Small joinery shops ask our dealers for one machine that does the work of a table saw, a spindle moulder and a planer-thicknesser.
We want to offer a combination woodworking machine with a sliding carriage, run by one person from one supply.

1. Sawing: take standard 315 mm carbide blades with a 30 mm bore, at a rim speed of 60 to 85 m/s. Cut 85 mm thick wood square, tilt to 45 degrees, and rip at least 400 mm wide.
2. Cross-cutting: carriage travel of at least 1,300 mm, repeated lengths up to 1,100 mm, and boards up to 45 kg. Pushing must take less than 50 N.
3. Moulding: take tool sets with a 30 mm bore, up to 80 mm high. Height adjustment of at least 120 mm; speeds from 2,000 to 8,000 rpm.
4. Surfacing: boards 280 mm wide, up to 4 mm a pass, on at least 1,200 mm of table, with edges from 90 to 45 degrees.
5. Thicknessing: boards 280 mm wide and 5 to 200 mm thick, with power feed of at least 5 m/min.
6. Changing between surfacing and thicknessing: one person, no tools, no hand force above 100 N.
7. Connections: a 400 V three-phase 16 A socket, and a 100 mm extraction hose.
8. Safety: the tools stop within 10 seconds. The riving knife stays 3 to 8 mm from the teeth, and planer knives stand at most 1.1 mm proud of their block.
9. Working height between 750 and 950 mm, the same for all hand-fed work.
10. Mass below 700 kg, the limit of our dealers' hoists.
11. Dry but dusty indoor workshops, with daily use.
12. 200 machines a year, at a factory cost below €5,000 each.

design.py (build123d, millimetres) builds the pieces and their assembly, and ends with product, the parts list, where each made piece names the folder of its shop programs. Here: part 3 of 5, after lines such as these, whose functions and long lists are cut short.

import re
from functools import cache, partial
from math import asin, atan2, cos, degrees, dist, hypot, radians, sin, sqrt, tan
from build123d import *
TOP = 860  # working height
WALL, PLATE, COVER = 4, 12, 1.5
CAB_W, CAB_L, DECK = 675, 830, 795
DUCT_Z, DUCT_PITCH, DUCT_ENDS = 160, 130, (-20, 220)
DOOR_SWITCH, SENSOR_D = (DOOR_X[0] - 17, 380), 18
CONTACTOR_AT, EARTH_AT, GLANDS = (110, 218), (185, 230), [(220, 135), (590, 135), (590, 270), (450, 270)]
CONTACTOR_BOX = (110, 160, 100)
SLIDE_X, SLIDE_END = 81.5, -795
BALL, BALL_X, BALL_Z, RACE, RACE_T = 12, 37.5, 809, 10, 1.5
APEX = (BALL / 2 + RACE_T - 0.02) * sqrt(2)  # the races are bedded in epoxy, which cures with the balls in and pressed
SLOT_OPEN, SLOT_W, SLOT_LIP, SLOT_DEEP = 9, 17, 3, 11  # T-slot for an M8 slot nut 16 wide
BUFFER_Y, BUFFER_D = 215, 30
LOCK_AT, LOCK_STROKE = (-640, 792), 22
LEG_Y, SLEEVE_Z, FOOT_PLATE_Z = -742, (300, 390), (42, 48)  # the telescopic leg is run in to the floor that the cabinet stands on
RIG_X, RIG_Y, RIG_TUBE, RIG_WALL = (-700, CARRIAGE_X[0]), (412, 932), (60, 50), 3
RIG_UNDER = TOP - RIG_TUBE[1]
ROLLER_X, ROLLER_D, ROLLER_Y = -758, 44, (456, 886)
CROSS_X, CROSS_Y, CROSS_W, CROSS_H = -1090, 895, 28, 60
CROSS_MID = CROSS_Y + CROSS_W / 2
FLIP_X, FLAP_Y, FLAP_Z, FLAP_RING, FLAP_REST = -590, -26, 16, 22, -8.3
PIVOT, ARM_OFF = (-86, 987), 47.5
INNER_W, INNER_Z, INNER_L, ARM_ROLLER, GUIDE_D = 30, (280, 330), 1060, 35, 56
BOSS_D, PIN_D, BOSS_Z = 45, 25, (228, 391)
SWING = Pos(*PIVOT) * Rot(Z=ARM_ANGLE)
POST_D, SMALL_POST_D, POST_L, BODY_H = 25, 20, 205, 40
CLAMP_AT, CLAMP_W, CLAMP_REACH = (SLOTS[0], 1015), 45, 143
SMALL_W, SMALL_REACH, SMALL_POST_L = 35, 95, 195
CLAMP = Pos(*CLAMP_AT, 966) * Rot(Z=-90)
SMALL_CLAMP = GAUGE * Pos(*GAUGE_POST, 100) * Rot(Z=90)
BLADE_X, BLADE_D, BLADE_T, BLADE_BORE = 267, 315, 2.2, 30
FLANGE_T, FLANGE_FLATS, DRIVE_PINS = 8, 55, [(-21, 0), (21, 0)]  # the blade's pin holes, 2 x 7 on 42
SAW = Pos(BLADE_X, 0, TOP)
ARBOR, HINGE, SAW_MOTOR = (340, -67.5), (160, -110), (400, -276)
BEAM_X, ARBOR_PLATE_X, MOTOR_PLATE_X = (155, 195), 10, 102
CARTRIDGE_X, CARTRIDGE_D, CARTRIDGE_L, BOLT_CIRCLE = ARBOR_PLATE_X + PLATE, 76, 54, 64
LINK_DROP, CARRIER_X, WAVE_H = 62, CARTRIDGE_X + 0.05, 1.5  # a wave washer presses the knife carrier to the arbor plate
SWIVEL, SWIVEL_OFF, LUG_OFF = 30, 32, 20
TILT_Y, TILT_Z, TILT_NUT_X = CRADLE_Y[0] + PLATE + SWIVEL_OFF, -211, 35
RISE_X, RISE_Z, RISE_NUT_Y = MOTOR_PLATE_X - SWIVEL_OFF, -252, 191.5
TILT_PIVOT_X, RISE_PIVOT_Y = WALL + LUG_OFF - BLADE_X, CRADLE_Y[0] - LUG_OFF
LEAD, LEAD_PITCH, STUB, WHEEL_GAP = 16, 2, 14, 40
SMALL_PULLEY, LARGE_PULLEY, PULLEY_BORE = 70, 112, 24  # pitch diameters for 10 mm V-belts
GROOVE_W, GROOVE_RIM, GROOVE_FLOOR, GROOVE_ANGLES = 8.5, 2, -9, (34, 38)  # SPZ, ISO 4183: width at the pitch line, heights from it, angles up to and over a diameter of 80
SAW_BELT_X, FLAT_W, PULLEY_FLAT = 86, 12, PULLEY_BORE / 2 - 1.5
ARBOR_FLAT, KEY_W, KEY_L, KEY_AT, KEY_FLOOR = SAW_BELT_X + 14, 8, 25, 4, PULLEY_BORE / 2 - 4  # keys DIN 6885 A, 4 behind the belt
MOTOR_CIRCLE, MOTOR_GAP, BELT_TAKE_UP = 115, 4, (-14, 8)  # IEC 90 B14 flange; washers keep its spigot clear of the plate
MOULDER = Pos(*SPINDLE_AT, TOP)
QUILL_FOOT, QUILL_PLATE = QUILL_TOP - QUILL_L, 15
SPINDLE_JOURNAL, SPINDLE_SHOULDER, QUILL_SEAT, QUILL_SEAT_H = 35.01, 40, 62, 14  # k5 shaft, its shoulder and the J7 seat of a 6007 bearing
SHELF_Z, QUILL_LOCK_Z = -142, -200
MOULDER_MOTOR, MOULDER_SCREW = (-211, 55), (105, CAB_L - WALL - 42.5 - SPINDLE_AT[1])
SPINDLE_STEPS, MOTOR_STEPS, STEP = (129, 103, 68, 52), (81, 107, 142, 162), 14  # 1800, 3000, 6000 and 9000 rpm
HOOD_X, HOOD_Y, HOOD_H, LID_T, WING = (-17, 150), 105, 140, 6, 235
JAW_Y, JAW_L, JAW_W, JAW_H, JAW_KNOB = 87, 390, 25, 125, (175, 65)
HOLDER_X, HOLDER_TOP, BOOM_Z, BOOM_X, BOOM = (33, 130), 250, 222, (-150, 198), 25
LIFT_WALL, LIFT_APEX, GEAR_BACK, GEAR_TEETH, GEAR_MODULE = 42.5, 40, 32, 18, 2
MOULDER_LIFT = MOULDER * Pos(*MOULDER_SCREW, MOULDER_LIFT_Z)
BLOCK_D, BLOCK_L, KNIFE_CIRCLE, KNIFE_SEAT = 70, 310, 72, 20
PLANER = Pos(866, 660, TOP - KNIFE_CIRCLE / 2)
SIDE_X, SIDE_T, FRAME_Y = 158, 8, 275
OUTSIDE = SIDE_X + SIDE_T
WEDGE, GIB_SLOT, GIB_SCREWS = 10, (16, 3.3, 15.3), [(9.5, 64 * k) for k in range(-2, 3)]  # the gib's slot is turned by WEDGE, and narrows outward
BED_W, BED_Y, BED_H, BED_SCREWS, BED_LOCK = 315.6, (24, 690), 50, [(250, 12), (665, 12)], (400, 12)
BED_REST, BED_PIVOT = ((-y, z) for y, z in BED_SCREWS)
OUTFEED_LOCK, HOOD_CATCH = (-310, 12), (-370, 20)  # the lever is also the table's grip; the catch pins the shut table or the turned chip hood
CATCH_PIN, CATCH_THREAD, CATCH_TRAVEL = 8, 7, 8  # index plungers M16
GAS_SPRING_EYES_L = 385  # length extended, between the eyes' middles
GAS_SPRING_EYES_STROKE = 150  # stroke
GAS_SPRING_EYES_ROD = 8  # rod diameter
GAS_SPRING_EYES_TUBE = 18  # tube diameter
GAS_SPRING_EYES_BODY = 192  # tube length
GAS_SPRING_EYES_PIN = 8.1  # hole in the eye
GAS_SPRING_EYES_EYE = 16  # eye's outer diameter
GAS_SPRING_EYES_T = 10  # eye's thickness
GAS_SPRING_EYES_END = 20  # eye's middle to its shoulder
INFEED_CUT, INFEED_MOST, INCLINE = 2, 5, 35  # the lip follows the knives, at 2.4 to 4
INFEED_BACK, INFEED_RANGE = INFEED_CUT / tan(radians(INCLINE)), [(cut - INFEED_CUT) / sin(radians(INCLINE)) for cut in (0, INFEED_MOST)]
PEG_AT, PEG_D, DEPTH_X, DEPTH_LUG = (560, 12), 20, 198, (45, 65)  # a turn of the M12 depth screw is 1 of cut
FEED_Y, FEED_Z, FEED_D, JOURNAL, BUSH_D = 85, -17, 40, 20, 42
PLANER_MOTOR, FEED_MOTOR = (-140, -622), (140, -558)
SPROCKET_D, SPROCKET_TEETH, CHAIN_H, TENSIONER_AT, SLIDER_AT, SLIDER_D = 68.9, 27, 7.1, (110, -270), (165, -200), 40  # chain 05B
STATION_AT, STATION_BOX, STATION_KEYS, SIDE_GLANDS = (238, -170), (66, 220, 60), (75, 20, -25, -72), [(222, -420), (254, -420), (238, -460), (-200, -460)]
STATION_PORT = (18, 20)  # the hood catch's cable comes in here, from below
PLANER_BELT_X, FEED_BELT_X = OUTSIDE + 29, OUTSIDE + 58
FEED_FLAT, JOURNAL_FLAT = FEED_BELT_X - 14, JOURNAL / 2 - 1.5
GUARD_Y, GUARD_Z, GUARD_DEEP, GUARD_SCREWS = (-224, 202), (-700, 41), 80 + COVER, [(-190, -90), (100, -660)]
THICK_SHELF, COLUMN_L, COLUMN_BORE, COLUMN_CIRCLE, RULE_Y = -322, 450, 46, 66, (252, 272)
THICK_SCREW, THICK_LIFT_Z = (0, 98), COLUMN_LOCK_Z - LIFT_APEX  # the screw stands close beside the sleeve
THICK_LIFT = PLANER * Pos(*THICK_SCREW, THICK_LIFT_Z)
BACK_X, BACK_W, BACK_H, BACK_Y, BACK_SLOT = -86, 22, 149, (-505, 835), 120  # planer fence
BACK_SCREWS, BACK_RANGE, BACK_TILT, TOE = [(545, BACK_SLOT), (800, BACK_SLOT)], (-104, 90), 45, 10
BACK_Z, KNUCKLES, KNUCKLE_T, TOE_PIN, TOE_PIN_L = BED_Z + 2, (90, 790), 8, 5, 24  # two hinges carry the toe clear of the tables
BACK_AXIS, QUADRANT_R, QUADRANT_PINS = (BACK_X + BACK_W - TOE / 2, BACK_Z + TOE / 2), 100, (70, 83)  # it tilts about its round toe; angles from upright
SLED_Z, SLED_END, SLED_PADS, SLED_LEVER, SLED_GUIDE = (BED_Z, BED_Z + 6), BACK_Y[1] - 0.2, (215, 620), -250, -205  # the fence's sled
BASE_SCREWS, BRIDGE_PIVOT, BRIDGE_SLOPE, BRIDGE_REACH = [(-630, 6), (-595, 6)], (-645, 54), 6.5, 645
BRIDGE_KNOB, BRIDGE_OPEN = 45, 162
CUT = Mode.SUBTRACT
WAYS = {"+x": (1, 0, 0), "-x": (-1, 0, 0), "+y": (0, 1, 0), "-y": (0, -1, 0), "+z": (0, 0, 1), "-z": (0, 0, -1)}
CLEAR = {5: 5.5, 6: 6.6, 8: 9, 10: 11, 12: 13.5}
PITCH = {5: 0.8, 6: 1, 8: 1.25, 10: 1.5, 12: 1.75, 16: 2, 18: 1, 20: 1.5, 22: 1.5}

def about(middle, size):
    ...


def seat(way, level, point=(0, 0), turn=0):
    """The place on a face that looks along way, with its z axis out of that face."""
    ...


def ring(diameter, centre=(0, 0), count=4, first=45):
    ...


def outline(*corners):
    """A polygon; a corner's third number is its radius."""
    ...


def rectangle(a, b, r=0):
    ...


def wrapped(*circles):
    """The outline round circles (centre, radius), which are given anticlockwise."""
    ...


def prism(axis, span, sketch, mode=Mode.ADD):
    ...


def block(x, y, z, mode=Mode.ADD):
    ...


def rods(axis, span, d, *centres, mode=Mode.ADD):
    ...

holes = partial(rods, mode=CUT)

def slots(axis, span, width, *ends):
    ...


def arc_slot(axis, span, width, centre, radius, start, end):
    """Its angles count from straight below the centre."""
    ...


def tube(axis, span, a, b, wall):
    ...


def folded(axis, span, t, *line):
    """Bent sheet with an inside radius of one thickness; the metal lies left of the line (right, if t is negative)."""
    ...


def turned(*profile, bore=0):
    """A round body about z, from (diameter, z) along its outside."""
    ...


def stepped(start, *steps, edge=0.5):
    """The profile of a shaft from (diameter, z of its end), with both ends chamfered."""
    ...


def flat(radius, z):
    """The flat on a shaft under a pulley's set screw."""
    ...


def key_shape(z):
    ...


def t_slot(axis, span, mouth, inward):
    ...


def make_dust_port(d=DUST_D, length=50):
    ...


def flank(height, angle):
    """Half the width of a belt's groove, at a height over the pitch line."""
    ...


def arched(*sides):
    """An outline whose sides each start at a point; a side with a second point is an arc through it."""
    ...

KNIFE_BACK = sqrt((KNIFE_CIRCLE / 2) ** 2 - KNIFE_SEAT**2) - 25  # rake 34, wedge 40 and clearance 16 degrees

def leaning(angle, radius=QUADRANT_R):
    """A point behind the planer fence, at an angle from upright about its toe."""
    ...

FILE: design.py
def make_fence_bracket():  # the ends of its arc are the stops for 90 and 45 degrees
    y, rim, z = (BACK_Y[1], BACK_Y[1] + WALL), QUADRANT_R + 12, (84, 150)
    root = BACK_X - 2 * WALL
    with BuildPart() as p:
        folded("z", z, WALL, (BACK_X, BACK_SCREWS[0][0] - 25), (BACK_X, y[1]), (root - 4, y[1]))
        prism("y", y, arched([(root, z[0])], [(root, z[1])], [(root - 4, z[1]), leaning(50, rim)], [leaning(90, rim)], [leaning(90, 78)]))
        arc_slot("y", y, 12.3, BACK_AXIS, QUADRANT_R, 180.6 + QUADRANT_PINS[0] - BACK_TILT, 180 + QUADRANT_PINS[1])
        holes("x", (BACK_X - WALL, BACK_X), CLEAR[8], *BACK_SCREWS)
    return p.part


def make_fence_sled():  # slides on two pads and the outfeed table, and lifts off once its two levers are out
    edge, rear, (near, far) = BACK_AXIS[0] - TOE / 2 - 0.5, SLED_LEVER - BACK_RANGE[1] - 18, SLED_PADS
    with BuildPart() as p:
        prism("z", SLED_Z, outline((edge, -70, 4), (edge, SLED_END), (-200, SLED_END), (rear, far + 30, 20), (rear, near - 25, 10), (-280, near - 25, 10), (-280, -70, 10)))
        block((-BLOCK_L / 2 - BACK_RANGE[1] - 5, edge), (-32, 32), SLED_Z, CUT)  # over the knives
        prism("z", SLED_Z, rectangle((rear + 28, -130), (near + 35, far - 35), 20), CUT)
        slots("z", SLED_Z, 10.3, *[((SLED_LEVER - BACK_RANGE[1], y), (SLED_GUIDE - BACK_RANGE[0], y)) for y in SLED_PADS])
        for y in KNUCKLES:
            block((BACK_AXIS[0] - 20, edge), (y - 2, y + KNUCKLE_T + 2), SLED_Z, CUT)
    return p.part


def make_sled_knuckle():  # its origin lies on the toe's axis; its back slopes to clear the tilted fence
    y, eye, sole = (0, KNUCKLE_T), TOE / 2 - 0.2, SLED_Z[1] - BACK_AXIS[1]
    with BuildPart() as p:
        prism("y", y, outline((0, -eye), (-19, -eye), (-19, sole), (-45, sole), (-45, 5), (-22, 5), (-6, 1.3), (0, 1.3)))
        rods("y", y, 2 * eye)
        holes("y", y, TOE_PIN)
    return p.part


def make_sled_lug():
    y, z = (SLED_END - 10, SLED_END), SLED_Z[1]
    with BuildPart() as p:
        prism("y", y, outline((-120, z), (-156, 88, 6), (-184, 88, 6), (-184, z)))
        holes("y", y, 10, *map(leaning, QUADRANT_PINS))
    return p.part


def make_sled_pad():  # level with the saw table; sawn work rides over its round edges
    z = (SLED_Z[0] - 20, SLED_Z[0])
    with BuildPart() as p:
        prism("x", (SLED_LEVER - 20, -OUTSIDE), rectangle((-20, 20), z, 3))
        holes("z", z, 10, (SLED_LEVER, 0))
        holes("z", z, 10.2, (SLED_GUIDE, 0))
    return p.part


def make_rear_guard():  # shuts the sled over the knives behind the fence
    with BuildPart() as p:
        prism("z", (SLED_Z[1], SLED_Z[1] + COVER), rectangle((-270, BACK_AXIS[0] - 10), (-45, 45), 3))
    return p.part


def make_bridge_base():
    x = OUTSIDE
    with BuildPart() as p:
        prism("y", (-685, -575), outline((x, -14), (x + 50, -14), (x + 50, -6), (x + 8, -6), (x + 8, 66), (x, 66)))
        holes("x", (x, x + 8), CLEAR[8], *BASE_SCREWS)
        holes("x", (x, x + 8), 10, BRIDGE_PIVOT)
        holes("x", (x, x + 8), 20, BED_PIVOT)
    return p.part


def make_bridge_arm():
    with BuildPart() as p:
        tube("y", (-22, BRIDGE_REACH + 30), about(0, 45), about(0, 30), 3)
        holes("x", about(0, 45), 10.2)
        holes("z", about(0, 30), 8, (0, BRIDGE_KNOB))
        holes("z", about(0, 30), CLEAR[8], (0, BRIDGE_REACH))
    return p.part

def make_bridge():
    x = (-256, 144)
    with BuildPart() as p:
        prism("x", x, outline((-55, -16), (55, -16), (55, -11), (20, 0), (-20, 0), (-55, -11)))
        t_slot("x", x, (0, 0), (0, -1))
        for s in (-1, 1):
            prism("x", x, outline((s * 12, -13.5), (s * 50, -13.5), (s * 50, -12), (s * 20, -2.5), (s * 12, -2.5)), CUT)
    return p.part


# ---- Bought parts
def hexagon(across, z, mode=Mode.ADD):
    prism("z", z, outline(*ring(across / cos(radians(30)), count=6, first=0)), mode)


def make_screw(d, length, *head):
    with BuildPart() as p:
        turned((d - 1.2, -length), (d, 0.6 - length), *head)
        hexagon(0.55 * d, (head[-1][1] - 0.4 * d, head[-1][1]), CUT)
    return p.part


def make_hexagon(d, across, height, shank=0, insert=None):
    with BuildPart() as p:
        hexagon(across, (0, height))
        if insert:
            turned((insert[0], height), (0.85 * insert[0], insert[1]))
        rods("z", (-shank, 0), d) if shank else holes("z", (0, 2 * height), d)
    return p.part


def make_round(*profile, bore=0):
    with BuildPart() as p:
        turned(*profile, bore=bore)
    return p.part


def make_star_knob(size, d, length, neck):
    with BuildPart() as p:
        with BuildSketch() as star:
            Circle(size / 2)
            with PolarLocations(0.58 * size, 7):
                Circle(0.14 * size, mode=CUT)
        prism("z", (neck, neck + 0.3 * size), star.sketch)
        turned((d, -length), (d, 0), (d + 7, 0), (d + 9, neck - 4), (0.7 * size, neck), (0.7 * size, neck + 0.3 * size), (0.5 * size, neck + 0.34 * size))
    return p.part


def make_lever(size, d, length, neck):
    with BuildPart() as p:
        turned((d, -length), (d, 0), (d + 6, 0), (d + 6, neck), (d + 11, neck), (d + 9, neck + 20), (d + 5, neck + 22))
        prism("y", (-5.5, 5.5), outline((0, neck + 8), (size, neck + 28, 2), (size, neck + 35, 2), (0, neck + 20)))
    return p.part


def make_slot_nut():
    with BuildPart() as p:
        block((-11, 11), (-8, 8), (-6, 0))
        holes("z", (-6, 0), 8)
    return p.part


def make_plug(a, b, wall):
    with BuildPart() as p:
        prism("z", (0, 4), rectangle(about(0, a), about(0, b), 2 * wall))
        prism("z", (-12, 0), rectangle(about(0, a - 2 * wall), about(0, b - 2 * wall), wall))
        block(about(0, a - 2 * wall - 5), about(0, b - 2 * wall - 5), (-12, 0), CUT)
    return p.part


def make_handwheel(size):
    rim = size / 2 - 11
    spoke = extrude(Plane.XZ * outline((10, 24), (rim, 40), (rim, 49), (10, 38)), 9, both=True)
    grip = make_round((14, 0), (14, 22), (24, 58), (22, 84), (14, 90))
    with BuildPart() as p:
        turned((36, 0), (44, 24), (44, 40), (36, 44))
        with Locations((0, 0, 45)):
            Torus(rim, 11)
        with PolarLocations(0, 3, 30):
            add(spoke)
        with Locations(Pos(0, 20 - rim, 42) * Rot(Z=45)):
            add(grip)
        holes("z", (0, 40), STUB)
        holes("x", (0, 25), 6, (0, 12))
    return p.part

def make_mitre_gear():
    pitch = GEAR_MODULE * GEAR_TEETH / 2
    gap = [(-2.5, 0.95), (-1.2, 1.3), (0, 1.8), (1, 2.3), (2.4, 3.1)]  # height over the pitch cone, half width
    with BuildPart() as cutter:
        for k in (1.1, 0.6):
            with BuildSketch(Plane((k * pitch, 0, GEAR_BACK - k * pitch), x_dir=(1, 0, 1), z_dir=(1, 0, -1))):
                Polygon(*[(k * h, k * w) for h, w in gap], *[(k * h, -k * w) for h, w in gap[::-1]], align=None)
        loft()
    with BuildPart() as p:
        turned((28, 0), (28, 10), (31.6, 11.8), (38.8, 15.4), (27.2, 20.4), (22, 17.8), bore=STUB)
        with PolarLocations(0, GEAR_TEETH):
            add(cutter.part, mode=CUT)
        holes("x", (0, 15), 6, (0, 5))
    return p.part


def make_collar(bore, d, width, screw_d):
    with BuildPart() as p:
        turned((d, 0), (d, width), bore=bore)
        holes("x", (0, d / 2), screw_d, (0, width / 2))
    return p.part


def make_motor():
    with BuildPart() as p:
        turned((150, -283), (174, -270), (174, -205), (152, -205), (152, -50), (166, -50), (166, -30), (140, -26), (140, 0), (95, 0), (95, 3), bore=PULLEY_BORE + 0.2)
        with Locations((0, 0, -127)), PolarLocations(80, 20):
            Box(13, 3, 156)
        block((60, 134), about(0, 98), (-160, -62))
        holes("z", (-16, 0), 8, *ring(MOTOR_CIRCLE))
    return p.part


def make_motor_shaft():
    with BuildPart() as p:
        turned(*stepped(-270, (PULLEY_BORE - 0.04, 50), edge=1))
        block(about(0, 7.9), (0, 15), (5, 45))
    return p.part


def make_gear_motor():
    with BuildPart() as p:
        prism("z", (-70, 0), rectangle((-45, 45), (-45, 45), 6))
        rods("x", (45, 175), 68, (0, -35))
        holes("z", (-14, 0), 8, *ring(90))
        holes("z", (-60, 0), JOURNAL + 0.2)
    return p.part


def make_feed_shaft():
    with BuildPart() as p:
        rods("z", (-58, FEED_BELT_X + 8 - SIDE_X), JOURNAL)
        flat(JOURNAL_FLAT, FEED_FLAT - SIDE_X)
    return p.part


def make_belt(section, *wheels):
    """A section (outward from the pitch line, across) swept round wheels (centre, pitch diameter)."""
    path = wrapped(*[(c, d / 2) for c, d in wheels]).wire()
    run = path.edges().filter_by(GeomType.LINE)[0]
    start, inside = run @ 0.5, Vector(*wheels[0][0])
    out = Vector((run % 0.5).Y, -(run % 0.5).X)
    out *= 1 if out.dot(start - inside) > 0 else -1
    with BuildPart() as p:
        with BuildSketch(Plane(start, x_dir=out, z_dir=run % 0.5)):
            Polygon(*[(a, -b) for a, b in section[::-1]], *section, align=None)
        sweep(path=path)
    return p.part


def make_feed_chain():
    h = CHAIN_H / 2
    return make_belt([(h, 5.5), (-h, 5.5), (-h, 1.6), (2, 1.6)], *[(c, SPROCKET_D) for c in ((FEED_Y, FEED_Z), (-FEED_Y, FEED_Z), FEED_MOTOR)], (SLIDER_AT, SLIDER_D + CHAIN_H))


def make_sprocket():
    with BuildPart() as p:
        with BuildSketch() as teeth:
            Circle(SPROCKET_D / 2 + 1.6)
            with PolarLocations(SPROCKET_D / 2, SPROCKET_TEETH):
                Circle(2.55, mode=CUT)
        prism("z", about(0, 2.8), teeth.sketch)
        turned((SPROCKET_D - CHAIN_H, -5.5), (SPROCKET_D - CHAIN_H, 5.5), (40, 5.5), (40, 20))
        holes("z", (-5.5, 20), JOURNAL)
        holes("x", (0, 20), 6, (0, 14))
    return p.part


def make_tensioner():
    top = FEED_BELT_X - OUTSIDE - 6
    with BuildPart() as p:
        rods("z", (0, top), 35, TENSIONER_AT)
        prism("z", (top - 5, top), wrapped((TENSIONER_AT, 14), (SLIDER_AT, 10)))
        rods("z", (top, top + 12), SLIDER_D, SLIDER_AT)
        holes("z", (0, top), 8.4, TENSIONER_AT)
    return p.part


def make_key():
    with BuildPart() as p:
        prism("y", (KEY_FLOOR, KEY_FLOOR + 7), key_shape(KEY_AT))
    return p.part


def make_coach_bolt():
    with BuildPart() as p:
        turned((8, -50), (8, 0), (20, 0), (20, 1), (14, 3.4), (6, 4.5))
        block((-4, 4), (-4, 4), (-5, 0))
    return p.part


def make_wing_nut():
    with BuildPart() as p:
        turned((16, 0), (12.8, 10.4))
        for s in (-1, 1):
            prism("y", (-1.6, 1.6), outline(*[(s * x, z) for x, z in ((6, 3.7), (7.4, 3.7), (15.6, 10.4), (20, 18.4), (13.6, 20.8), (6, 10))]))
        holes("z", (0, 11), 8)
    return p.part


def make_cutter(d, teeth, gullet, z, *pins):
    with BuildPart() as p:
        tips, roots = ring(d, count=teeth, first=0), ring(d - 2 * gullet, count=teeth, first=-gullet / 10)
        backs = ring(d - 1.2 * gullet, count=teeth, first=150 / teeth)
        prism("z", z, outline(*[point for tooth in zip(tips, roots, backs) for point in tooth]))
        holes("z", z, BLADE_BORE)
        if pins:
            holes("z", z, 7, *pins)
    return p.part


def make_planer_knife():
    with BuildPart() as p:
        prism("z", about(0, BLOCK_L), outline((KNIFE_BACK, KNIFE_SEAT), (KNIFE_BACK + 25, KNIFE_SEAT), (KNIFE_BACK + 21.5, KNIFE_SEAT + 3), (KNIFE_BACK, KNIFE_SEAT + 3)))
    return p.part


def make_switch_grip():
    with BuildPart() as p:
        turned((22, -14), (22, 0), (38, 0), (36, 10))
        prism("z", (10, 30), rectangle((-24, 24), (-7, 7), 6))
    return p.part


def make_box(a, b, height, d, *centres):
    with BuildPart() as p:
        prism("z", (0, height), rectangle(about(0, a), about(0, b), 3))
        holes("z", (0, 16 if d == 22 else height), d, *centres)
    return p.part


def make_enclosure(a, b, height, *keys):
    with BuildPart() as p:
        block(about(0, a), about(0, b + 32), (0, 4))
        prism("z", (4, height), rectangle(about(0, a), about(0, b), 6))
        holes("z", (0, 4), CLEAR[6], (0, -b / 2 - 9), (0, b / 2 + 9))
        if keys:
            holes("z", (height - 16, height), 22, *[(0, y) for y in keys])
            holes("y", (-b / 2, 8 - b / 2), 20, STATION_PORT)  # M20 x 1.5 for a cable gland
    return p.part


def make_duct():
    with BuildPart() as p:
        block((-30, 30), DUCT_ENDS, (0, 40))
        block((-28, 28), DUCT_ENDS, (2, 40), CUT)
        holes("z", (0, 2), CLEAR[5], (0, 0), (0, DUCT_PITCH))
    return p.part


def make_roller_axle(length):
    with BuildPart() as p:
        rods("z", (0, length), 14)
        for end in ((0, 16), (length - 16, length)):
            holes("z", end, 8)
    return p.part


def make_catch(switched=False):
    with BuildPart() as p:
        hexagon(19, (0, 8))
        rods("z", (-CATCH_THREAD, 0), 16)
        if switched:
            rods("y", (-24, 0), 7, (0, 4))
        holes("z", (-CATCH_THREAD, 8), CATCH_PIN + 0.06)
    return p.part


def make_catch_pin():
    return make_round((CATCH_PIN, -CATCH_THREAD - CATCH_TRAVEL), (CATCH_PIN, 8), (19, 8), (19, 20), (31, 26), (31, 32), (20, 37))


def gas_spring_eyes_helper(x, way):
    with BuildPart() as eye:  # a flat eye at x, its neck pointing along way
        Cylinder(GAS_SPRING_EYES_EYE / 2, GAS_SPRING_EYES_T)
        with Locations((way * (GAS_SPRING_EYES_END - 3) / 2, 0, 0)):
            Box(GAS_SPRING_EYES_END - 3, 0.8 * GAS_SPRING_EYES_EYE, GAS_SPRING_EYES_T)
        with Locations(Location((way * (GAS_SPRING_EYES_END - 1.5), 0, 0), (0, 90, 0))):
            Cylinder(0.45 * GAS_SPRING_EYES_EYE, 3)  # the round shoulder
        Cylinder(GAS_SPRING_EYES_PIN / 2, GAS_SPRING_EYES_T, mode=Mode.SUBTRACT)
    return eye.part.moved(Location((x, 0, 0)))


def make_gas_spring_eyes_tube():
    with BuildPart() as tube:
        with Locations(Location((GAS_SPRING_EYES_END, 0, 0), (0, 90, 0))):
            Cylinder(GAS_SPRING_EYES_TUBE / 2, GAS_SPRING_EYES_BODY, align=(Align.CENTER, Align.CENTER, Align.MIN))
        fillet(tube.faces().sort_by(Axis.X)[0].edges(), 0.2 * GAS_SPRING_EYES_TUBE)
        fillet(tube.faces().sort_by(Axis.X)[-1].edges(), 0.1 * GAS_SPRING_EYES_TUBE)
        with Locations(Location((GAS_SPRING_EYES_END + GAS_SPRING_EYES_BODY - 0.6 * GAS_SPRING_EYES_TUBE, 0, 0), (0, 90, 0))):
            Torus(GAS_SPRING_EYES_TUBE / 2 + 0.6, 1.2, mode=Mode.SUBTRACT)  # the groove rolled in to hold the rod's guide
        with Locations(Location((GAS_SPRING_EYES_END + GAS_SPRING_EYES_BODY, 0, 0), (0, 90, 0))):
            Cylinder(GAS_SPRING_EYES_ROD / 2 + 0.1, GAS_SPRING_EYES_BODY - 6, align=(Align.CENTER, Align.CENTER, Align.MAX), mode=Mode.SUBTRACT)
        add(gas_spring_eyes_helper(0, 1))
    return tube.part


def make_gas_spring_eyes_rod():
    with BuildPart() as rod:
        with Locations(Location((GAS_SPRING_EYES_L - GAS_SPRING_EYES_END, 0, 0), (0, 90, 0))):
            Cylinder(GAS_SPRING_EYES_ROD / 2, GAS_SPRING_EYES_L - 2 * GAS_SPRING_EYES_END - 8 - GAS_SPRING_EYES_STROKE, align=(Align.CENTER, Align.CENTER, Align.MAX))  # its inner end stops short of the tube's end when pushed in
        add(gas_spring_eyes_helper(GAS_SPRING_EYES_L, -1))
    return rod.part


def thread(d, start, end, male=True):
    start, end = ([0, 0, v] if isinstance(v, (int, float)) else list(v) for v in (start, end))
    return {"male": male, "d": d, "pitch": PITCH[d], "from": start, "to": end}


def sold(name, make, finish=None, material=None, *threads, **more):
    """A bought piece: its entry in the product, and the function that models it."""
    words = {"bought": name, "finish": finish, "material": material, "threads": list(threads), **more}
    return {key: value for key, value in words.items() if value}, make


def screw(code, d, length, *head):
    """Short screws stretch too little to stay tight by themselves."""
    return sold(f"{code} M{d}x{length}" + " with thread lock" * (length < 3.5 * d), partial(make_screw, d, length, *head), "blackened steel")


def cap(d, length):
    head = {5: 8.5, 6: 10, 8: 13, 10: 16, 12: 18}[d]
    return screw("ISO4762", d, length, (d, 0), (head, 0), (head, d))


def button(d, length):
    head = {5: 9.5, 6: 10.5, 8: 14}[d]
    return screw("ISO7380", d, length, (d, 0), (head, 0), (0.9 * head, 0.22 * d), (0.75 * d, 0.55 * d))


def countersunk(d, length):
    return screw("ISO10642", d, length, (d, -0.62 * d), (2.24 * d, 0))


def grub(length, d=6):
    return screw("ISO4026", d, length, (d, 0))


def nut(d, code="ISO4032"):
    insert = {8: (12.2, 9.2), 12: (16.9, 14.4), 16: (22.6, 19.6)}[d] if code == "ISO10511" else None
    return sold(f"{code} M{d}", partial(make_hexagon, d, *{5: (8, 4.7), 6: (10, 5.2), 8: (13, 6.8), 10: (16, 8.4), 12: (18, 10.8), 16: (24, 14.8)}[d], insert=insert))


def stud(d, length):
    return sold(f"ROD M{d}x{length}", partial(make_round, (d, -length), (d, 0)))


def bolt(length):
    return sold(f"ISO4017 M8x{length}" + " with thread lock" * (length < 35), partial(make_hexagon, 8, 13, 5.3, length))


def washer(d, t):
    return sold(f"washer 8.4 x {d} x {t}", partial(make_round, (d, 0), (d, t), bore=8.4), "zinc steel", "steel")


def collar(bore, d, width, screw_d):
    return sold(f"shaft collar DIN 705 A{bore}", partial(make_collar, bore, d, width, screw_d), "blackened steel", "steel", thread(screw_d, (bore / 2, 0, width / 2), (d / 2, 0, width / 2), False))


def spacer(length):
    return sold(f"spacer sleeve 14 x 8.4 x {length:g}", partial(make_round, (14, 0), (14, length), bore=8.4), "zinc steel", "steel")


def dowel(d, length, *look):  # an m6 pin for a reamed hole
    return sold(f"ISO2338 {d}x{length} with retaining compound", partial(make_round, *stepped(0, (d, length), edge=d / 10)), *look)


def shoulder(length):
    return sold(f"shoulder screw 12 x {length}, M10, ISO 7379, with thread lock", partial(make_screw, 10, 16, (10, 0), (11.97, 0), (11.97, length), (18, length), (18, length + 9)),
                "blackened steel", "steel", thread(10, 0, -16))


def knob(size, d, length, neck=14):
    return sold(f"star knob {size}, M{d}x{length} stud", partial(make_star_knob, size, d, length, neck), "black plastic", "steel", thread(d, 0, -length), grams=size)


def lever(size, d, length, finish="black paint", neck=6):
    return sold(f"clamping lever {size}, M{d}x{length}", partial(make_lever, size, d, length, neck), finish, "steel", thread(d, 0, -length))


def handle(size, length, d, tail, finish="black plastic"):
    profile = (d, -tail), (d, 0), (d + 6, 0), (d + 6, 8), (size - 2, 16), (size, length - 4), (size - 6, length)
    return sold(f"cylindrical handle {size} x {length}, M{d} stud 8.8", partial(make_round, *profile), finish, "steel", thread(d, 0, -tail), grams=length)


def foot(size, d, length):
    return sold(f"levelling foot M{d} x {length}, base {size}", partial(make_round, (d, -length), (d, 0), (18, 0), (18, 8), (size, 12), (size, 18)), "black plastic", "steel", thread(d, 0, -length), grams=size)


def plug(a, b, wall):
    return sold(f"tube end plug {a} x {b}", partial(make_plug, a, b, wall), "black plastic", "polyethylene")


def handwheel(size):
    return sold(f"handwheel DIN 950, {size}, bore 14, with handle", partial(make_handwheel, size), "black plastic", "aluminium", thread(6, (7, 0, 12), (20, 0, 12), False))


def operator(name, finish, *head):
    return sold(name, partial(make_round, (22, -14), (22, 0), *head) if head else make_switch_grip, finish, "PA6", thread(22, 0, -14))


def belt(length, *wheels):
    section = [(h, min(flank(h, angle) for angle in GROOVE_ANGLES)) for h in (GROOVE_RIM, 0, GROOVE_RIM - 8)]  # 9.7 x 8; it beds in either groove
    return sold(f"V-belt XPZ {length}", partial(make_belt, section, *wheels), "black rubber", "rubber")


SLOT_NUT = sold("T-slot nut M8, 16 wide", make_slot_nut, "zinc steel", "steel", thread(8, 0, -6, False))
INNER_RING, OUTER_RING = (sold("BEARING 6205, shielded 2Z", partial(make_round, (d, 0), (d, 15), bore=bore), "steel", "bearing steel 100Cr6") for d, bore in ((33.6, 25), (52, 33.8)))
SPINDLE_INNER, SPINDLE_OUTER = (sold("BEARING 6007, shielded 2Z", partial(make_round, (d, 0), (d, QUILL_SEAT_H), bore=bore), "steel", "bearing steel 100Cr6")
                                for d, bore in ((43.6, 35), (QUILL_SEAT, 43.8)))
MOTOR_NAME, FEED_NAME = "IEC induction motor 90L B14, 3 kW, 2870 rpm, 400 V", "three-phase induction motor with worm gear, 400 V, 120 W, 48 rpm, with thermal cut-out"
LOCK_NAME, ROLLER_NAME = "index plunger M10, pin 6, with ball knob and rest position", "conveyor roller 44 x 430, axle tapped M8"
HOOD_CATCH_NAME = "index plunger M16, short thread, pin 8, with rest position and a built-in switch 24 V that closes when the pin is right out"
TABLE_CATCH_NAME, STRUT_NAME = "index plunger M16, short thread, pin 8, no rest position", "gas spring with eyes 8/18, stroke 150, length 385, 400 N"
ROLLER_L, HOOD_SPEED = ROLLER_Y[1] - ROLLER_Y[0], 2
BOUGHT = {
    "Hatch peg": sold("pan head shoulder screw DIN 923, M6, shoulder 8 x 2, with thread lock", partial(make_screw, 6, 6, (6, 0), (8, 0), (8, 2), (13, 2), (13, 5)), "zinc steel", "steel", thread(6, 0, -6)),
    "Cover screw": button(6, 10), "Floor screw": button(8, 12), "Stick screw": cap(6, 30), "Stick nut": nut(6), "Contactor screw": cap(6, 8), "Station screw": cap(5, 12), "Tie screw": cap(10, 25),
    "Table stud": stud(12, 65), "Stud nut": nut(12),
    "Emergency stop": operator("emergency stop button 22 mm, 40 mm head", "#a8352c plastic", (58, 0), (58, 2), (28, 2), (28, 18), (40, 20), (40, 28), (26, 33)),
    "Start button": operator("push button 22 mm, start", "#3c7a4a plastic", (30, 0), (29, 9), (23, 9), (23, 11)),
    "Stop button": operator("push button 22 mm, stop", "#a8352c plastic", (30, 0), (29, 9), (23, 9), (23, 14)),
    "Switch grip": operator("grip of a rotary cam switch, 22 mm", "black plastic"),
    "Cam switch": sold("rotary cam switch 16 A 400 V in a dust-tight housing IP65, 3 poles and a control contact that opens between positions", partial(make_box, 46, 46, 60, 22), "grey plastic", "PA6", thread(22, 0, 16, False)),
    "Contact block": sold("contact block for a 22 mm button in a dust-tight housing IP65", partial(make_box, 32, 42, 45, 22), "grey plastic", "PA6", thread(22, 0, 16, False)),
    "Contactor": sold("braking motor starter 400 V 16 A in an IP65 box: contactor, overload relay, fuses, 24 V control transformer and DC injection brake", partial(make_enclosure, *CONTACTOR_BOX), "grey plastic", "PA6", grams=2500),
    "Planer station": sold("control station IP65 with the contacts for emergency stop, start and stop, and a 3-pole switch 400 V", partial(make_enclosure, *STATION_BOX, *STATION_KEYS), "grey plastic", "PA6",
                           *[thread(22, (0, y, STATION_BOX[2] - 16), (0, y, STATION_BOX[2]), False) for y in STATION_KEYS],
                           thread(20, (STATION_PORT[0], -STATION_BOX[1] / 2, STATION_PORT[1]), (STATION_PORT[0], 8 - STATION_BOX[1] / 2, STATION_PORT[1]), False), grams=500),
    "Safety switch": sold("inductive safety switch M18 x 1, 24 V, IP67, with thread lock", partial(make_round, (SENSOR_D, 0), (SENSOR_D, 36), (10, 40)), "zinc steel", "steel", thread(SENSOR_D, 0, 36), grams=60),
    "Cable gland": sold("cable gland M20 x 1.5 with cord grip", partial(make_round, (20, -8), (20, 0), (26, 0), (26, 5), (24, 5), (24, 18), (16, 23), bore=11), "grey plastic", "PA6", thread(20, 0, -8)),
    "Plug": sold("CEE plug 16 A 400 V, 3 poles and earth", partial(make_round, (16, 0), (30, 22), (58, 50), (58, 100), (48, 100), (48, 136)), "#a8352c plastic", "PA6", grams=160),
    "Cable duct": sold("wiring duct 60 x 40, 240 long", make_duct, "grey plastic", "PVC"), "Duct screw": button(5, 6),
    "Earth screw": cap(6, 8), "Earth lug": sold("ring terminal M6 of the earth wire", partial(make_round, (12, 0), (12, 1), bore=6.4), "brass", "brass"),
    # slide
    "Ball": sold(f"BALL {BALL}", partial(Sphere, BALL / 2)), "Rail screw": cap(8, 50), "Rail stop": cap(8, 16), "End screw": button(5, 12),
    "Buffer": sold("rubber stop buffer 30 x 8, M8 stud", partial(make_round, (8, -10), (8, 0), (BUFFER_D, 0), (BUFFER_D, 8)), "black rubber", "rubber", thread(8, 0, -10), grams=18),
    "Lock bush": sold(LOCK_NAME, partial(make_round, (10, -10), (10, 0), (18, 0), (18, 10), (12, 10), (12, 16), bore=6.1), "zinc steel", "steel", thread(10, 0, -10)),
    "Lock pin": sold(LOCK_NAME, partial(make_round, (6, -9), (6, 16 + LOCK_STROKE), (14, 16 + LOCK_STROKE), (34, 47), (42, 58), (38, 69), (20, 77)), "black plastic", "steel", grams=50),
    "Push handle": handle(32, 140, 8, 10, "#707070 plastic"), "Handle nut": SLOT_NUT,
    "Leg screw": cap(8, 16), "Pinch screw": button(6, 8), "Leg foot": foot(40, 10, 40), "Foot nut": nut(10),
    "Shoe knob": knob(50, 8, 12), "Shoe screw": button(8, 12), "Shoe nut": SLOT_NUT,
    # outrigger and swing arm
    "Outrigger plug": plug(*RIG_TUBE, RIG_WALL), "Outrigger knob": knob(32, 8, 70), "Outrigger nut": SLOT_NUT, "Flag screw": button(6, 8),
    "Roller": sold(ROLLER_NAME, partial(make_round, (ROLLER_D - 6, 1), (ROLLER_D, 4), (ROLLER_D, ROLLER_L - 4), (ROLLER_D - 6, ROLLER_L - 1), bore=14.1), "chrome", "steel", grams=900),

    "Roller axle": sold(ROLLER_NAME, partial(make_roller_axle, ROLLER_L), "zinc steel", "steel", thread(8, 0, 16, False), thread(8, ROLLER_L - 16, ROLLER_L, False)),
    "Roller screw": button(8, 16), "Post nut": nut(16), "Pivot nut": nut(16, "ISO10511"), "Cross fence knob": knob(40, 8, 60), "Cross fence nut": SLOT_NUT,
    "Stop lever": lever(40, 8, 40), "Stop nut": SLOT_NUT, "Flap screw": shoulder(35), "Tenon screw": cap(8, 25), "Tenon nut": SLOT_NUT,
    "Bracket screw": cap(12, 30), "Bracket nut": nut(12), "Bracket pin": dowel(10, 18, "steel", "steel"), "Pin screw": shoulder(16), "Axle screw": button(8, 60), "Arm roller": sold("BEARING 6202", partial(make_round, (ARM_ROLLER, 0), (ARM_ROLLER, 11), bore=15)),
    "Axle nut": nut(8, "ISO10511"), "Inner plug": plug(INNER_W, 50, 2.5),
    # gauge and clamps
    "Gauge knob": knob(50, 8, 20, 62), "Gauge lever": lever(63, 8, 20, neck=24), "Gauge nut": SLOT_NUT, "Gauge screw": button(8, 20), "Gauge fence nut": SLOT_NUT,
    "Post screw": countersunk(12, 35), "Post foot screw": cap(8, 30), "Clamp nut": SLOT_NUT, "Clamp knob": knob(32, 6, 20), "Small clamp knob": knob(50, 6, 20), "Knob nut": nut(6),
    "Cam screw": button(8, 35), "Cam nut": nut(8, "ISO10511"), "Cam handle": handle(26, 95, 8, 8), "Small cam handle": handle(16, 65, 8, 8, "zinc steel"),
    "Clamp pad": foot(44, 6, 14), "Clamp plug": plug(CLAMP_W, BODY_H, 3), "Small clamp plug": plug(SMALL_W, BODY_H, 3),
    # saw
    "Motor": sold(MOTOR_NAME, make_motor, "grey paint", "aluminium", *[thread(8, (*c, 0), (*c, -16), False) for c in ring(MOTOR_CIRCLE)], grams=16000),
    "Motor shaft": sold(MOTOR_NAME, make_motor_shaft, "steel", "steel C45"),
    "Saw motor bolt": bolt(30), "Moulder motor bolt": bolt(35), "Motor washer": washer(18, MOTOR_GAP), "Cartridge screw": countersunk(6, 20), "Pulley screw": grub(10), "Wheel screw": grub(12), "Gear screw": grub(6),
    "Wave washer": sold("wave spring washer 76.4 x 84, 3.5 high when free", partial(make_round, (CARTRIDGE_D + 8, 0), (CARTRIDGE_D + 8, WAVE_H), bore=CARTRIDGE_D + 0.4), "blackened steel", "spring steel"),

    "Arbor bearing inner": INNER_RING, "Arbor bearing outer": OUTER_RING, "Saw belt": belt(722, (ARBOR, SMALL_PULLEY), (SAW_MOTOR, LARGE_PULLEY)),
    "Saw blade": sold("carbide-tipped saw blade 315 x 30, 40 teeth", partial(make_cutter, BLADE_D, 40, 10, about(0, BLADE_T), *DRIVE_PINS), "steel", "steel"),
    "Blade screw": sold("ISO4017 M10x30", partial(make_hexagon, 10, 16, 6.4, 30)), "Key": sold(f"parallel key DIN 6885 A {KEY_W} x 7 x {KEY_L}", make_key, "steel", "steel C45"),
    "Case screw": button(6, 12), "Blade cover screw": button(5, 6),
    "Trunnion pin": dowel(16, 24), "Drive pin": dowel(6, 12),
    "Hinge washer": washer(32, 3), "Hinge screw": button(8, 16), "Hinge collar": collar(PIN_D, 40, 16, 8), "Hinge collar screw": grub(8, 8),
    "Swivel screw": shoulder(16), "Link screw": shoulder(16), "Pivot washer": sold("ISO7089 M12", partial(make_round, (24, 0), (24, 2.5), bore=13)),
    "Lock nut": nut(16, "ISO10511"), "Travel nut": nut(16, "ISO10511"),
    "Large handwheel": handwheel(200), "Handwheel": handwheel(160), "Knife screw": button(8, 40),
    "Guard bolt": sold("carriage bolt M8 x 50, DIN 603", make_coach_bolt, "zinc steel", "steel", thread(8, -28, -50)), "Guard nut": sold("DIN315 M8", make_wing_nut),
    "Nose screw": button(5, 45), "Beak screw": button(5, 35), "Shell nut": nut(5),
    "Window screw": sold("TAPPING 4.2x13", partial(make_round, (1, -13), (4.2, -9.6), (4.2, 0), (8, 0), (8, 2), (5, 3.5))),
    # rip fence
    "Bar spacer": spacer(24), "Bar screw": button(8, 75), "Bar stop": cap(6, 10),
    "Rip lever": lever(78, 8, 110, "chrome"), "Rip nut": SLOT_NUT, "Rider lever": lever(63, 8, 16), "Rider knob": knob(40, 8, 50),
    # moulder
    "Spindle bearing inner": SPINDLE_INNER, "Spindle bearing outer": SPINDLE_OUTER, "Sleeve screw": cap(6, 25), "Quill screw": cap(6, 25),
    "Moulder belt": belt(772, ((0, 0), SPINDLE_STEPS[HOOD_SPEED]), (MOULDER_MOTOR, MOTOR_STEPS[HOOD_SPEED])),
    "Moulding cutter": sold("carbide-tipped moulding cutter 100 x 40 x 30", partial(make_cutter, 100, 4, 16, (0, 40)), "blackened steel", "steel"), "Spindle screw": cap(12, 30), "Cap pin": dowel(4, 16),
    "Mitre gear": sold("mitre gear module 2, 18 teeth, bore 14", make_mitre_gear, "steel", "steel C45", thread(6, (7, 0, 5), (14, 0, 5), False)),
    "Quill lever": lever(78, 8, 125), "Tension knob": knob(32, 8, 45), "Hood knob": knob(50, 8, 160), "Hood fence knob": knob(40, 8, 12), "Hood fence nut": SLOT_NUT, "Holder screw": cap(8, 20),
    "Boom knob": knob(44, 8, 25), "Rod knob": knob(40, 8, 20), "Boom plug": plug(BOOM, BOOM, 2), "Plate screw": button(5, 12), "Beam screw": button(5, 20),
    # planer
    "Block bearing inner": INNER_RING, "Block bearing outer": OUTER_RING, "Finger rod screw": cap(8, 20), "Housing screw": cap(8, 20), "Housing pin": dowel(6, 20), "Planer motor bolt": bolt(25), "Feed motor screw": cap(8, 20),
    "Planer knife": sold("planer knife HSS 310 x 25 x 3", make_planer_knife, "steel", "steel"), "Gib screw": grub(12), "Knife grub": grub(6),
    "Planer belt": belt(1562, ((0, 0), SMALL_PULLEY), (PLANER_MOTOR, LARGE_PULLEY)),
    "Feed chain": sold("roller chain 05B-1, 190 links", make_feed_chain, "steel", "steel", grams=280), "Tensioner screw": cap(8, 60),
    "Feed sprocket": sold(f"sprocket 05B-1, {SPROCKET_TEETH} teeth, bore 20", make_sprocket, "steel", "steel C45", thread(6, (JOURNAL / 2, 0, 14), (20, 0, 14), False)),
    "Chain tensioner": sold("sprung chain tensioner with slider, arm 90, 80 N, 40 of travel", make_tensioner, "grey paint", "steel", grams=300),
    "Feed motor": sold(FEED_NAME, make_gear_motor, "grey paint", "aluminium", *[thread(8, (*c, 0), (*c, -14), False) for c in ring(90)], grams=5000),
    "Feed shaft": sold(FEED_NAME, make_feed_shaft, "steel", "steel"),
    "Roller collar": collar(JOURNAL, 32, 14, 6), "Collar screw": grub(6),
    "Table screw": countersunk(10, 25), "Guide screw": shoulder(16), "Infeed lever": lever(78, 10, 25), "Outfeed lever": lever(78, 10, 25),
    "Lever washer": sold("ISO7089 M10", partial(make_round, (20, 0), (20, 2), bore=10.5)), "Depth knob": knob(56, 12, 80), "Depth nut": nut(12, "ISO10511"), "Chip hood screw": cap(8, 12),
    "Hood catch": sold(HOOD_CATCH_NAME, partial(make_catch, True), "zinc steel", "steel", thread(16, 0, -CATCH_THREAD)), "Hood catch pin": sold(HOOD_CATCH_NAME, make_catch_pin, "black plastic", "steel", grams=35),
    "Table catch": sold(TABLE_CATCH_NAME, make_catch, "zinc steel", "steel", thread(16, 0, -CATCH_THREAD)), "Table catch pin": sold(TABLE_CATCH_NAME, make_catch_pin, "black plastic", "steel", grams=35),
    "Gas spring tube": sold(STRUT_NAME, make_gas_spring_eyes_tube, "black paint", "mild steel S235", grams=133), "Gas spring rod": sold(STRUT_NAME, make_gas_spring_eyes_rod, "chrome", "steel C35", grams=95),
    "Strut foot screw": button(8, 25), "Strut screw": sold("ISO7380 M8x40 with thread lock", button(8, 40)[1], "blackened steel"), "Strut nut": nut(8), "Strut spacer": spacer(8), "Sector screw": cap(6, 16), "Table stop screw": cap(8, 12),
    "Toe pin": dowel(TOE_PIN, TOE_PIN_L, "steel", "steel"), "Sled pin": sold("clevis pin ISO2341 A 10 x 24", partial(make_round, (8, -24), (9.95, -22), (9.95, 0), (18, 0), (18, 4)), "zinc steel", "steel"),
    "Column screw": cap(6, 40), "Column plate screw": cap(6, 25), "Column lever": lever(78, 8, 240), "Lift plate screw": cap(8, 20),
    "Lift angle screw": button(8, 12), "Guard screw": cap(8, 90), "Guard spacer": spacer(GUARD_DEEP - COVER), "Fence screw": button(8, 12), "Planer fence nut": SLOT_NUT,
    "Fence lever": lever(63, 10, 20), "Fence guide": shoulder(16), "Base screw": cap(8, 16), "Bridge pivot knob": knob(50, 10, 55), "Bridge knob": knob(56, 8, 95), "Bridge screw": knob(40, 8, 40, 6), "Bridge nut": SLOT_NUT,
    "Bridge plug": plug(45, 30, 3),
}

# ---- Made pieces: material and finish
STEEL, ALU, EXTRUDED = "mild steel S235", "aluminium 6061-T6", "aluminium 6063-T6"
GREY, LIGHT, BLACK = "#6c6c6c paint", "#b9b9b9 paint", "#3c3c3c paint"
MADE = {name: (material, finish) for material, finish, names in [
    (STEEL, GREY, "Front wall, Near wall, Far wall, Back wall, Floor, Floor strip, Hatch, Door, Control panel, Ledge strip, Dust port, Trunnion, Moulder shelf, Swivel lug, Inner side, Outer side,"
                  "End panel, Planer shelf, Tie block, Belt guard, Clamp body, Lift plate, Sled pad, Table sector, Depth lug, Case port, Case wall, Case rim, Case side, Blade cover"),
    (STEEL, "#959595 paint", "Fascia, Bridge arm, Bridge base"),
    (STEEL, BLACK, "Rail end, Carriage end, Leg plate, Upper leg, Leg sleeve, Lower leg, Foot plate, Shoe, Inner arm, Gauge plate, Gauge face, Hood, Hood lid, Hood port, Hose port, Rear guard,"
                   "Cradle plate, Cradle beam, Hinge pin, Hinge boss, Link lug, Arbor plate, Motor plate, Quill plate, Column plate, Case lug, Tension lug,"
                   "Chip hood, Chip hood side, Chip port, Fence bracket, Fence sled, Sled lug"),
    (STEEL, LIGHT, "Inner tube, Outer tube, Side tube, Fence tube, Middle tube, Base plate, Roller bracket, Bracket plate, Bracket back, Bracket strut, Arm boss, Swing arm, Small clamp body, Clamp ear"),
    (STEEL, "zinc steel", "Fence flag, Support post, Post foot, Finger, Knife carrier, Knife link, Knife block, Knife clamp, Hold-down rod, Pressure plate, Lift angle, Swivel bearing, Rip bar, Table ring, Table lid"),
    ("steel C45", "steel", "Arm pin, Roller sleeve, Plunger, Tilt screw, Rise screw, Lift screw, Arbor, Blade flange, Bearing spacer, Cartridge, Spindle, Spindle ring, Spindle cap, Quill, Column, Wheel shaft,"
                           "Cutterblock, Gib, Infeed roller, Outfeed roller, Finger rod, Finger stop, Bearing housing, Long shaft, Table rest"),
    ("steel C45", "zinc steel", "Clamp post, Gauge post"),
    ("steel C45", "blackened steel", "Cam"),
    ("spring steel", "blackened steel", "Riving knife"),
    ("spring steel", "steel", "Feed spring, Plunger spring, Knife spring"),
    ("hardened shaft steel", "steel", "Rail race, Carriage race"),
    ("cast iron", "steel", "Saw table, Planer table, Thicknessing table, Sleeve"),
    ("phosphor bronze", "bronze", "Swivel nut, Roller bush, Lift nut, Depth peg"),
    (EXTRUDED, "anodised aluminium", "Rail, Carriage, Cross fence, Gauge fence, Tenon fence, Rip fence, Hood fence, Planer fence, Bridge, Boom holder, Boom"),
    (ALU, "aluminium", "Name plate, Rail pad, Stop body, Stop flap, Cross block, Pressure beam, Small pulley, Motor pulley, Spindle pulley, Step pulley, Thickness rule"),
    (EXTRUDED, "grey anodised aluminium", "Rider"),
    ("acetal (POM)", "black plastic", "Ball carrier, Stop ring, Arm spacer, Guide ring"),
    ("acetal (POM)", "#8f8f8f plastic", "Push stick"),
    ("ABS", "black plastic", "Scale cover, Jaw cap, Back cap, Gauge cap"),
    ("PA12", "black plastic", "Arm cap"),
    ("ABS", "#929292 plastic", "Right guard, Left guard"),
    ("acrylic", "clear", "Guard window"),
    (STEEL, BLACK, "Chip baffle, Sled knuckle"),
] for name in re.split(r", ?", names)}
make_hood_port = make_chip_port = make_dust_port
SEATS = {}  # the places of the copies of each piece, in their order


def folder(name):
    return re.sub(r"\W", "_", name.lower())


@cache
def piece(name):
    return BOUGHT[name][1]() if name in BOUGHT else globals()["make_" + folder(name)]()


def place(name, *places):
    """Copies of a piece, one at each place."""
    SEATS.setdefault(name, []).extend(places)
    return [where * piece(name) for where in places]


def race(side, way):
    return Pos(SLIDE_X + side * BALL_X + way * APEX, SLIDE_END, BALL_Z) * Rot(Y=135 + 90 * way)


def slot_nuts(*points):
    return seats("+z", TOP - SLOT_LIP, *points, turn=90)


def seats(way, level, *points, unit=Pos(), turn=0):
    return [unit * seat(way, level, point, turn) for point in points]


def set_screws(hubs, radius, z):
    return [hub * seat("+x", radius, (0, z)) for hub in hubs]


def some(text):
    """Names of copies: "Rail" is all of them, "Ball 2" one, "Ball 1-6" a run."""
    names = []
    for item in re.split(r", ?", text):
        name, first, last = re.fullmatch(r"(.+?)(?: (\d+)(?:-(\d+))?)?", item).groups()
        names += [f"{name}-{k}" for k in (range(int(first), int(last or first) + 1) if first else range(1, len(SEATS[name]) + 1))]
    return names


def put(text, way, travel=100, **more):
    """Steps that bring each of the named pieces in along a way, or by a path of moves."""
    move = {"path": way} if isinstance(way, list) else {"from": WAYS.get(way, way), "travel": travel}
    return [{"put": [item] if item[0] == "@" else some(item.replace(" & ", ",")), **move, **more} for item in re.split(r", ?", text)]


def drive(text):
    """Steps that bring in screws, nuts and knobs along their own axes."""
    steps = {}
    for copy in some(text):
        name, k = copy.rsplit("-", 1)
        way = tuple(round(v, 4) for v in Plane(SEATS[name][int(k) - 1]).z_dir)
        steps.setdefault((name, way), []).append(copy)
    return [{"put": copies, "from": way, "travel": max(-piece(name).bounding_box().min.Z + 2, 30)} for (name, way), copies in steps.items()]


def group(name, *steps):
    return [{"group": name, "steps": sum(steps, [])}]


def wound(text):
    return [{"put": some(text), "in_place": "wound"}]


def joined(how, first, others):
    return [[a, b, how] for a in some(first) for b in some(others)]


def paired(how, firsts, seconds):
    return [[a, b, how] for a, b in zip(some(firsts), some(seconds))]


def at(where, *point):
    return [round(v, 3) for v in (where * Pos(*point)).position]


def along(where, way):
    return [round(v, 5) for v in (where * Pos(*WAYS[way])).position - where.position]


def joint(kind, name, on, where, way, span=None, **more):
    """A joint that moves the body of the same name."""
    return {"name": name, "type": kind, "on": on, "moves": name, "at": at(where), "axis": along(where, way), **({"range": [round(v, 2) for v in span]} if span else {}), **more}


hinge, slide = partial(joint, "hinge"), partial(joint, "slide")


def couple(follows, driver, between, **how):
    return {"follows": follows, "drive": driver, "between": some(between), **how}


def cable(d, *stations, finish="black rubber"):
    return {"d": d, "finish": finish, "through": [[body, list(point), list(WAYS[way] if isinstance(way, str) else way)] for body, point, way in stations]}


def switch(point, aside, way="-y"):
    """A terminal at the back of a cam switch on the control panel."""
    return "frame", (point[0] + aside, 60, point[1] - 10), way


def starter(x, y, way):
    """A cord entry in the top of the starter's box."""
    return "frame", (CAB_W - x, CONTACTOR_AT[0] + y, CONTACTOR_AT[1] + CONTACTOR_BOX[1] / 2), way


def gland(k, way):
    """The way of a cable through a gland."""
    return [("frame", at(SEATS["Cable gland"][k], 0, 0, z), way) for z in (-14, 26)[::1 if way == "+x" else -1]]


def duct(k, way, lane, level=11):
    """The way of a cable through a duct, and round the bend under an upright one."""
    where = SEATS["Cable duct"][k]
    stations = [("frame", at(where, lane, y, level), way) for y in DUCT_ENDS]
    if way[1] == "z":
        stations.append(("frame", at(where, lane, DUCT_ENDS[0] - 22, level + 35), along(where, "-z" if way == "+z" else "+z")))
    return sorted(stations, key=lambda station: Vector(station[1]).dot(Vector(WAYS[way])))


def terminal(body, motor, side):
    return body, at(motor, 97, side * 49, -111), along(motor, "-y" if side > 0 else "+y")


if __name__ == "__main__":
    HERE, SIDES = Pos(), (-1, 1)
    RIG_ENDS = [(x, RIG_UNDER + RIG_TUBE[1] / 2) for x in (RIG_X[0] + RIG_TUBE[0] / 2, RIG_X[1] - RIG_TUBE[0] / 2)]
    ROLLER_AT, LEG, ARM = (ROLLER_X, TOP - ROLLER_D / 2), Pos(SLIDE_X, LEG_Y), SWING * Pos(0, -ARM_OFF)
    FLAP_AT = (CROSS_MID + FLAP_Y, TOP + CROSS_H + FLAP_Z)
    CAMS = [CLAMP * Pos(CLAMP_REACH, 0), SMALL_CLAMP * Pos(SMALL_REACH, 0)]
    LIFTS = [MOULDER_LIFT, THICK_LIFT]
    SWIVELS = [SAW * seat("-y", TILT_Y + SWIVEL_OFF, (TILT_PIVOT_X, TILT_Z)), SAW * seat("+y", TILT_Y - SWIVEL_OFF, (TILT_NUT_X, TILT_Z)),
               *seats("-x", MOTOR_PLATE_X, (RISE_PIVOT_Y, RISE_Z), (RISE_NUT_Y, RISE_Z), unit=SAW)]
    TILT_SCREW = SAW * seat("-x", TILT_PIVOT_X - SWIVEL / 2, (TILT_Y, TILT_Z))
    RISE_SCREW = SAW * seat("-y", RISE_PIVOT_Y - SWIVEL / 2, (RISE_X, RISE_Z))
    WHEELS = [TILT_SCREW * Pos(0, 0, 25) * Rot(Z=-75), RISE_SCREW * Pos(0, 0, 31),
              *[lift * seat("+y", wall + 0.5, (0, LIFT_APEX)) for lift, wall in zip(LIFTS, (LIFT_WALL + WALL, FRAME_Y - THICK_SCREW[1]))]]
    GEARS = [where for lift in LIFTS for where in (lift * Pos(0, 0, 8), lift * seat("-y", GEAR_BACK, (0, LIFT_APEX), 180 / GEAR_TEETH))]
    ON_ARBOR, ON_BLOCK = SAW * seat("+x", 0, ARBOR), PLANER * seat("+x", 0)
    MOTOR_SEATS = [SAW * seat("-x", MOTOR_PLATE_X + PLATE, SAW_MOTOR), MOULDER * seat("-z", QUILL_FOOT, MOULDER_MOTOR, 180), PLANER * seat("+x", SIDE_X, PLANER_MOTOR, -90)]
    MOTORS, BOLTS = [where * Pos(0, 0, -MOTOR_GAP) for where in MOTOR_SEATS], ring(MOTOR_CIRCLE)
    SMALL_PULLEYS = [ON_ARBOR * Pos(0, 0, SAW_BELT_X), PLANER * seat("+x", PLANER_BELT_X)]
    MOTOR_PULLEYS = [MOTOR_SEATS[0] * Pos(0, 0, MOTOR_PLATE_X + PLATE - SAW_BELT_X), MOTOR_SEATS[2] * Pos(0, 0, PLANER_BELT_X - SIDE_X) * Rot(Y=180)]
    STEP_PULLEYS = [MOULDER * seat("-z", QUILL_FOOT - 14), MOTOR_SEATS[1] * Pos(0, 0, 14)]
    ROLLS = [(FEED_Y, FEED_Z), (-FEED_Y, FEED_Z)]
    SPROCKETS = seats("-x", FEED_BELT_X, *ROLLS, FEED_MOTOR, unit=PLANER)
    BUSHES = seats("+x", OUTSIDE, *ROLLS, unit=PLANER) + seats("-x", -OUTSIDE, *ROLLS, unit=PLANER, turn=180)
    COLLARS = [bush * Pos(0, 0, 3.2) for bush in BUSHES]
    HOUSINGS = [PLANER * seat("+x", OUTSIDE), PLANER * seat("-x", -OUTSIDE, turn=180)]

    KNIVES = [ON_BLOCK * Rot(Z=a) for a in (0, 120, 240)]
    GIBS = [knife * Rot(Z=WEDGE) for knife in KNIVES]
    INFEED, FACES = PLANER * Pos(0, INFEED_BACK, -INFEED_CUT), list(zip(("-x", "+x"), SIDES))
    DEPTH = INFEED * Pos(DEPTH_X, *PEG_AT) * Rot(X=-90 - INCLINE)
    LOCKS = [INFEED * seat("+x", OUTSIDE, BED_LOCK, -110), PLANER * seat("+x", OUTSIDE, OUTFEED_LOCK, -70),
             PLANER * seat("+y", BACK_Y[1] + WALL, leaning(QUADRANT_PINS[0]), 20)]
    STATION = PLANER * seat("+x", OUTSIDE, STATION_AT)
    KEYS = [STATION * Pos(0, y, STATION_BOX[2]) for y in STATION_KEYS]
    TO_MOTOR = MOULDER * Pos(0, 0, QUILL_FOOT) * Rot(Z=degrees(atan2(MOULDER_MOTOR[1], MOULDER_MOTOR[0])))
    SLEEVES = [MOULDER * Pos(0, 0, SHELF_Z), PLANER * Pos(0, 0, THICK_SHELF) * Rot(Z=180)]

    BOOM_AT, JAWS = MOULDER * Pos(0, 0, BOOM_Z), [MOULDER * Pos(HOOD_X[0] - JAW_W, y) for y in (-JAW_Y - JAW_L, JAW_Y)]
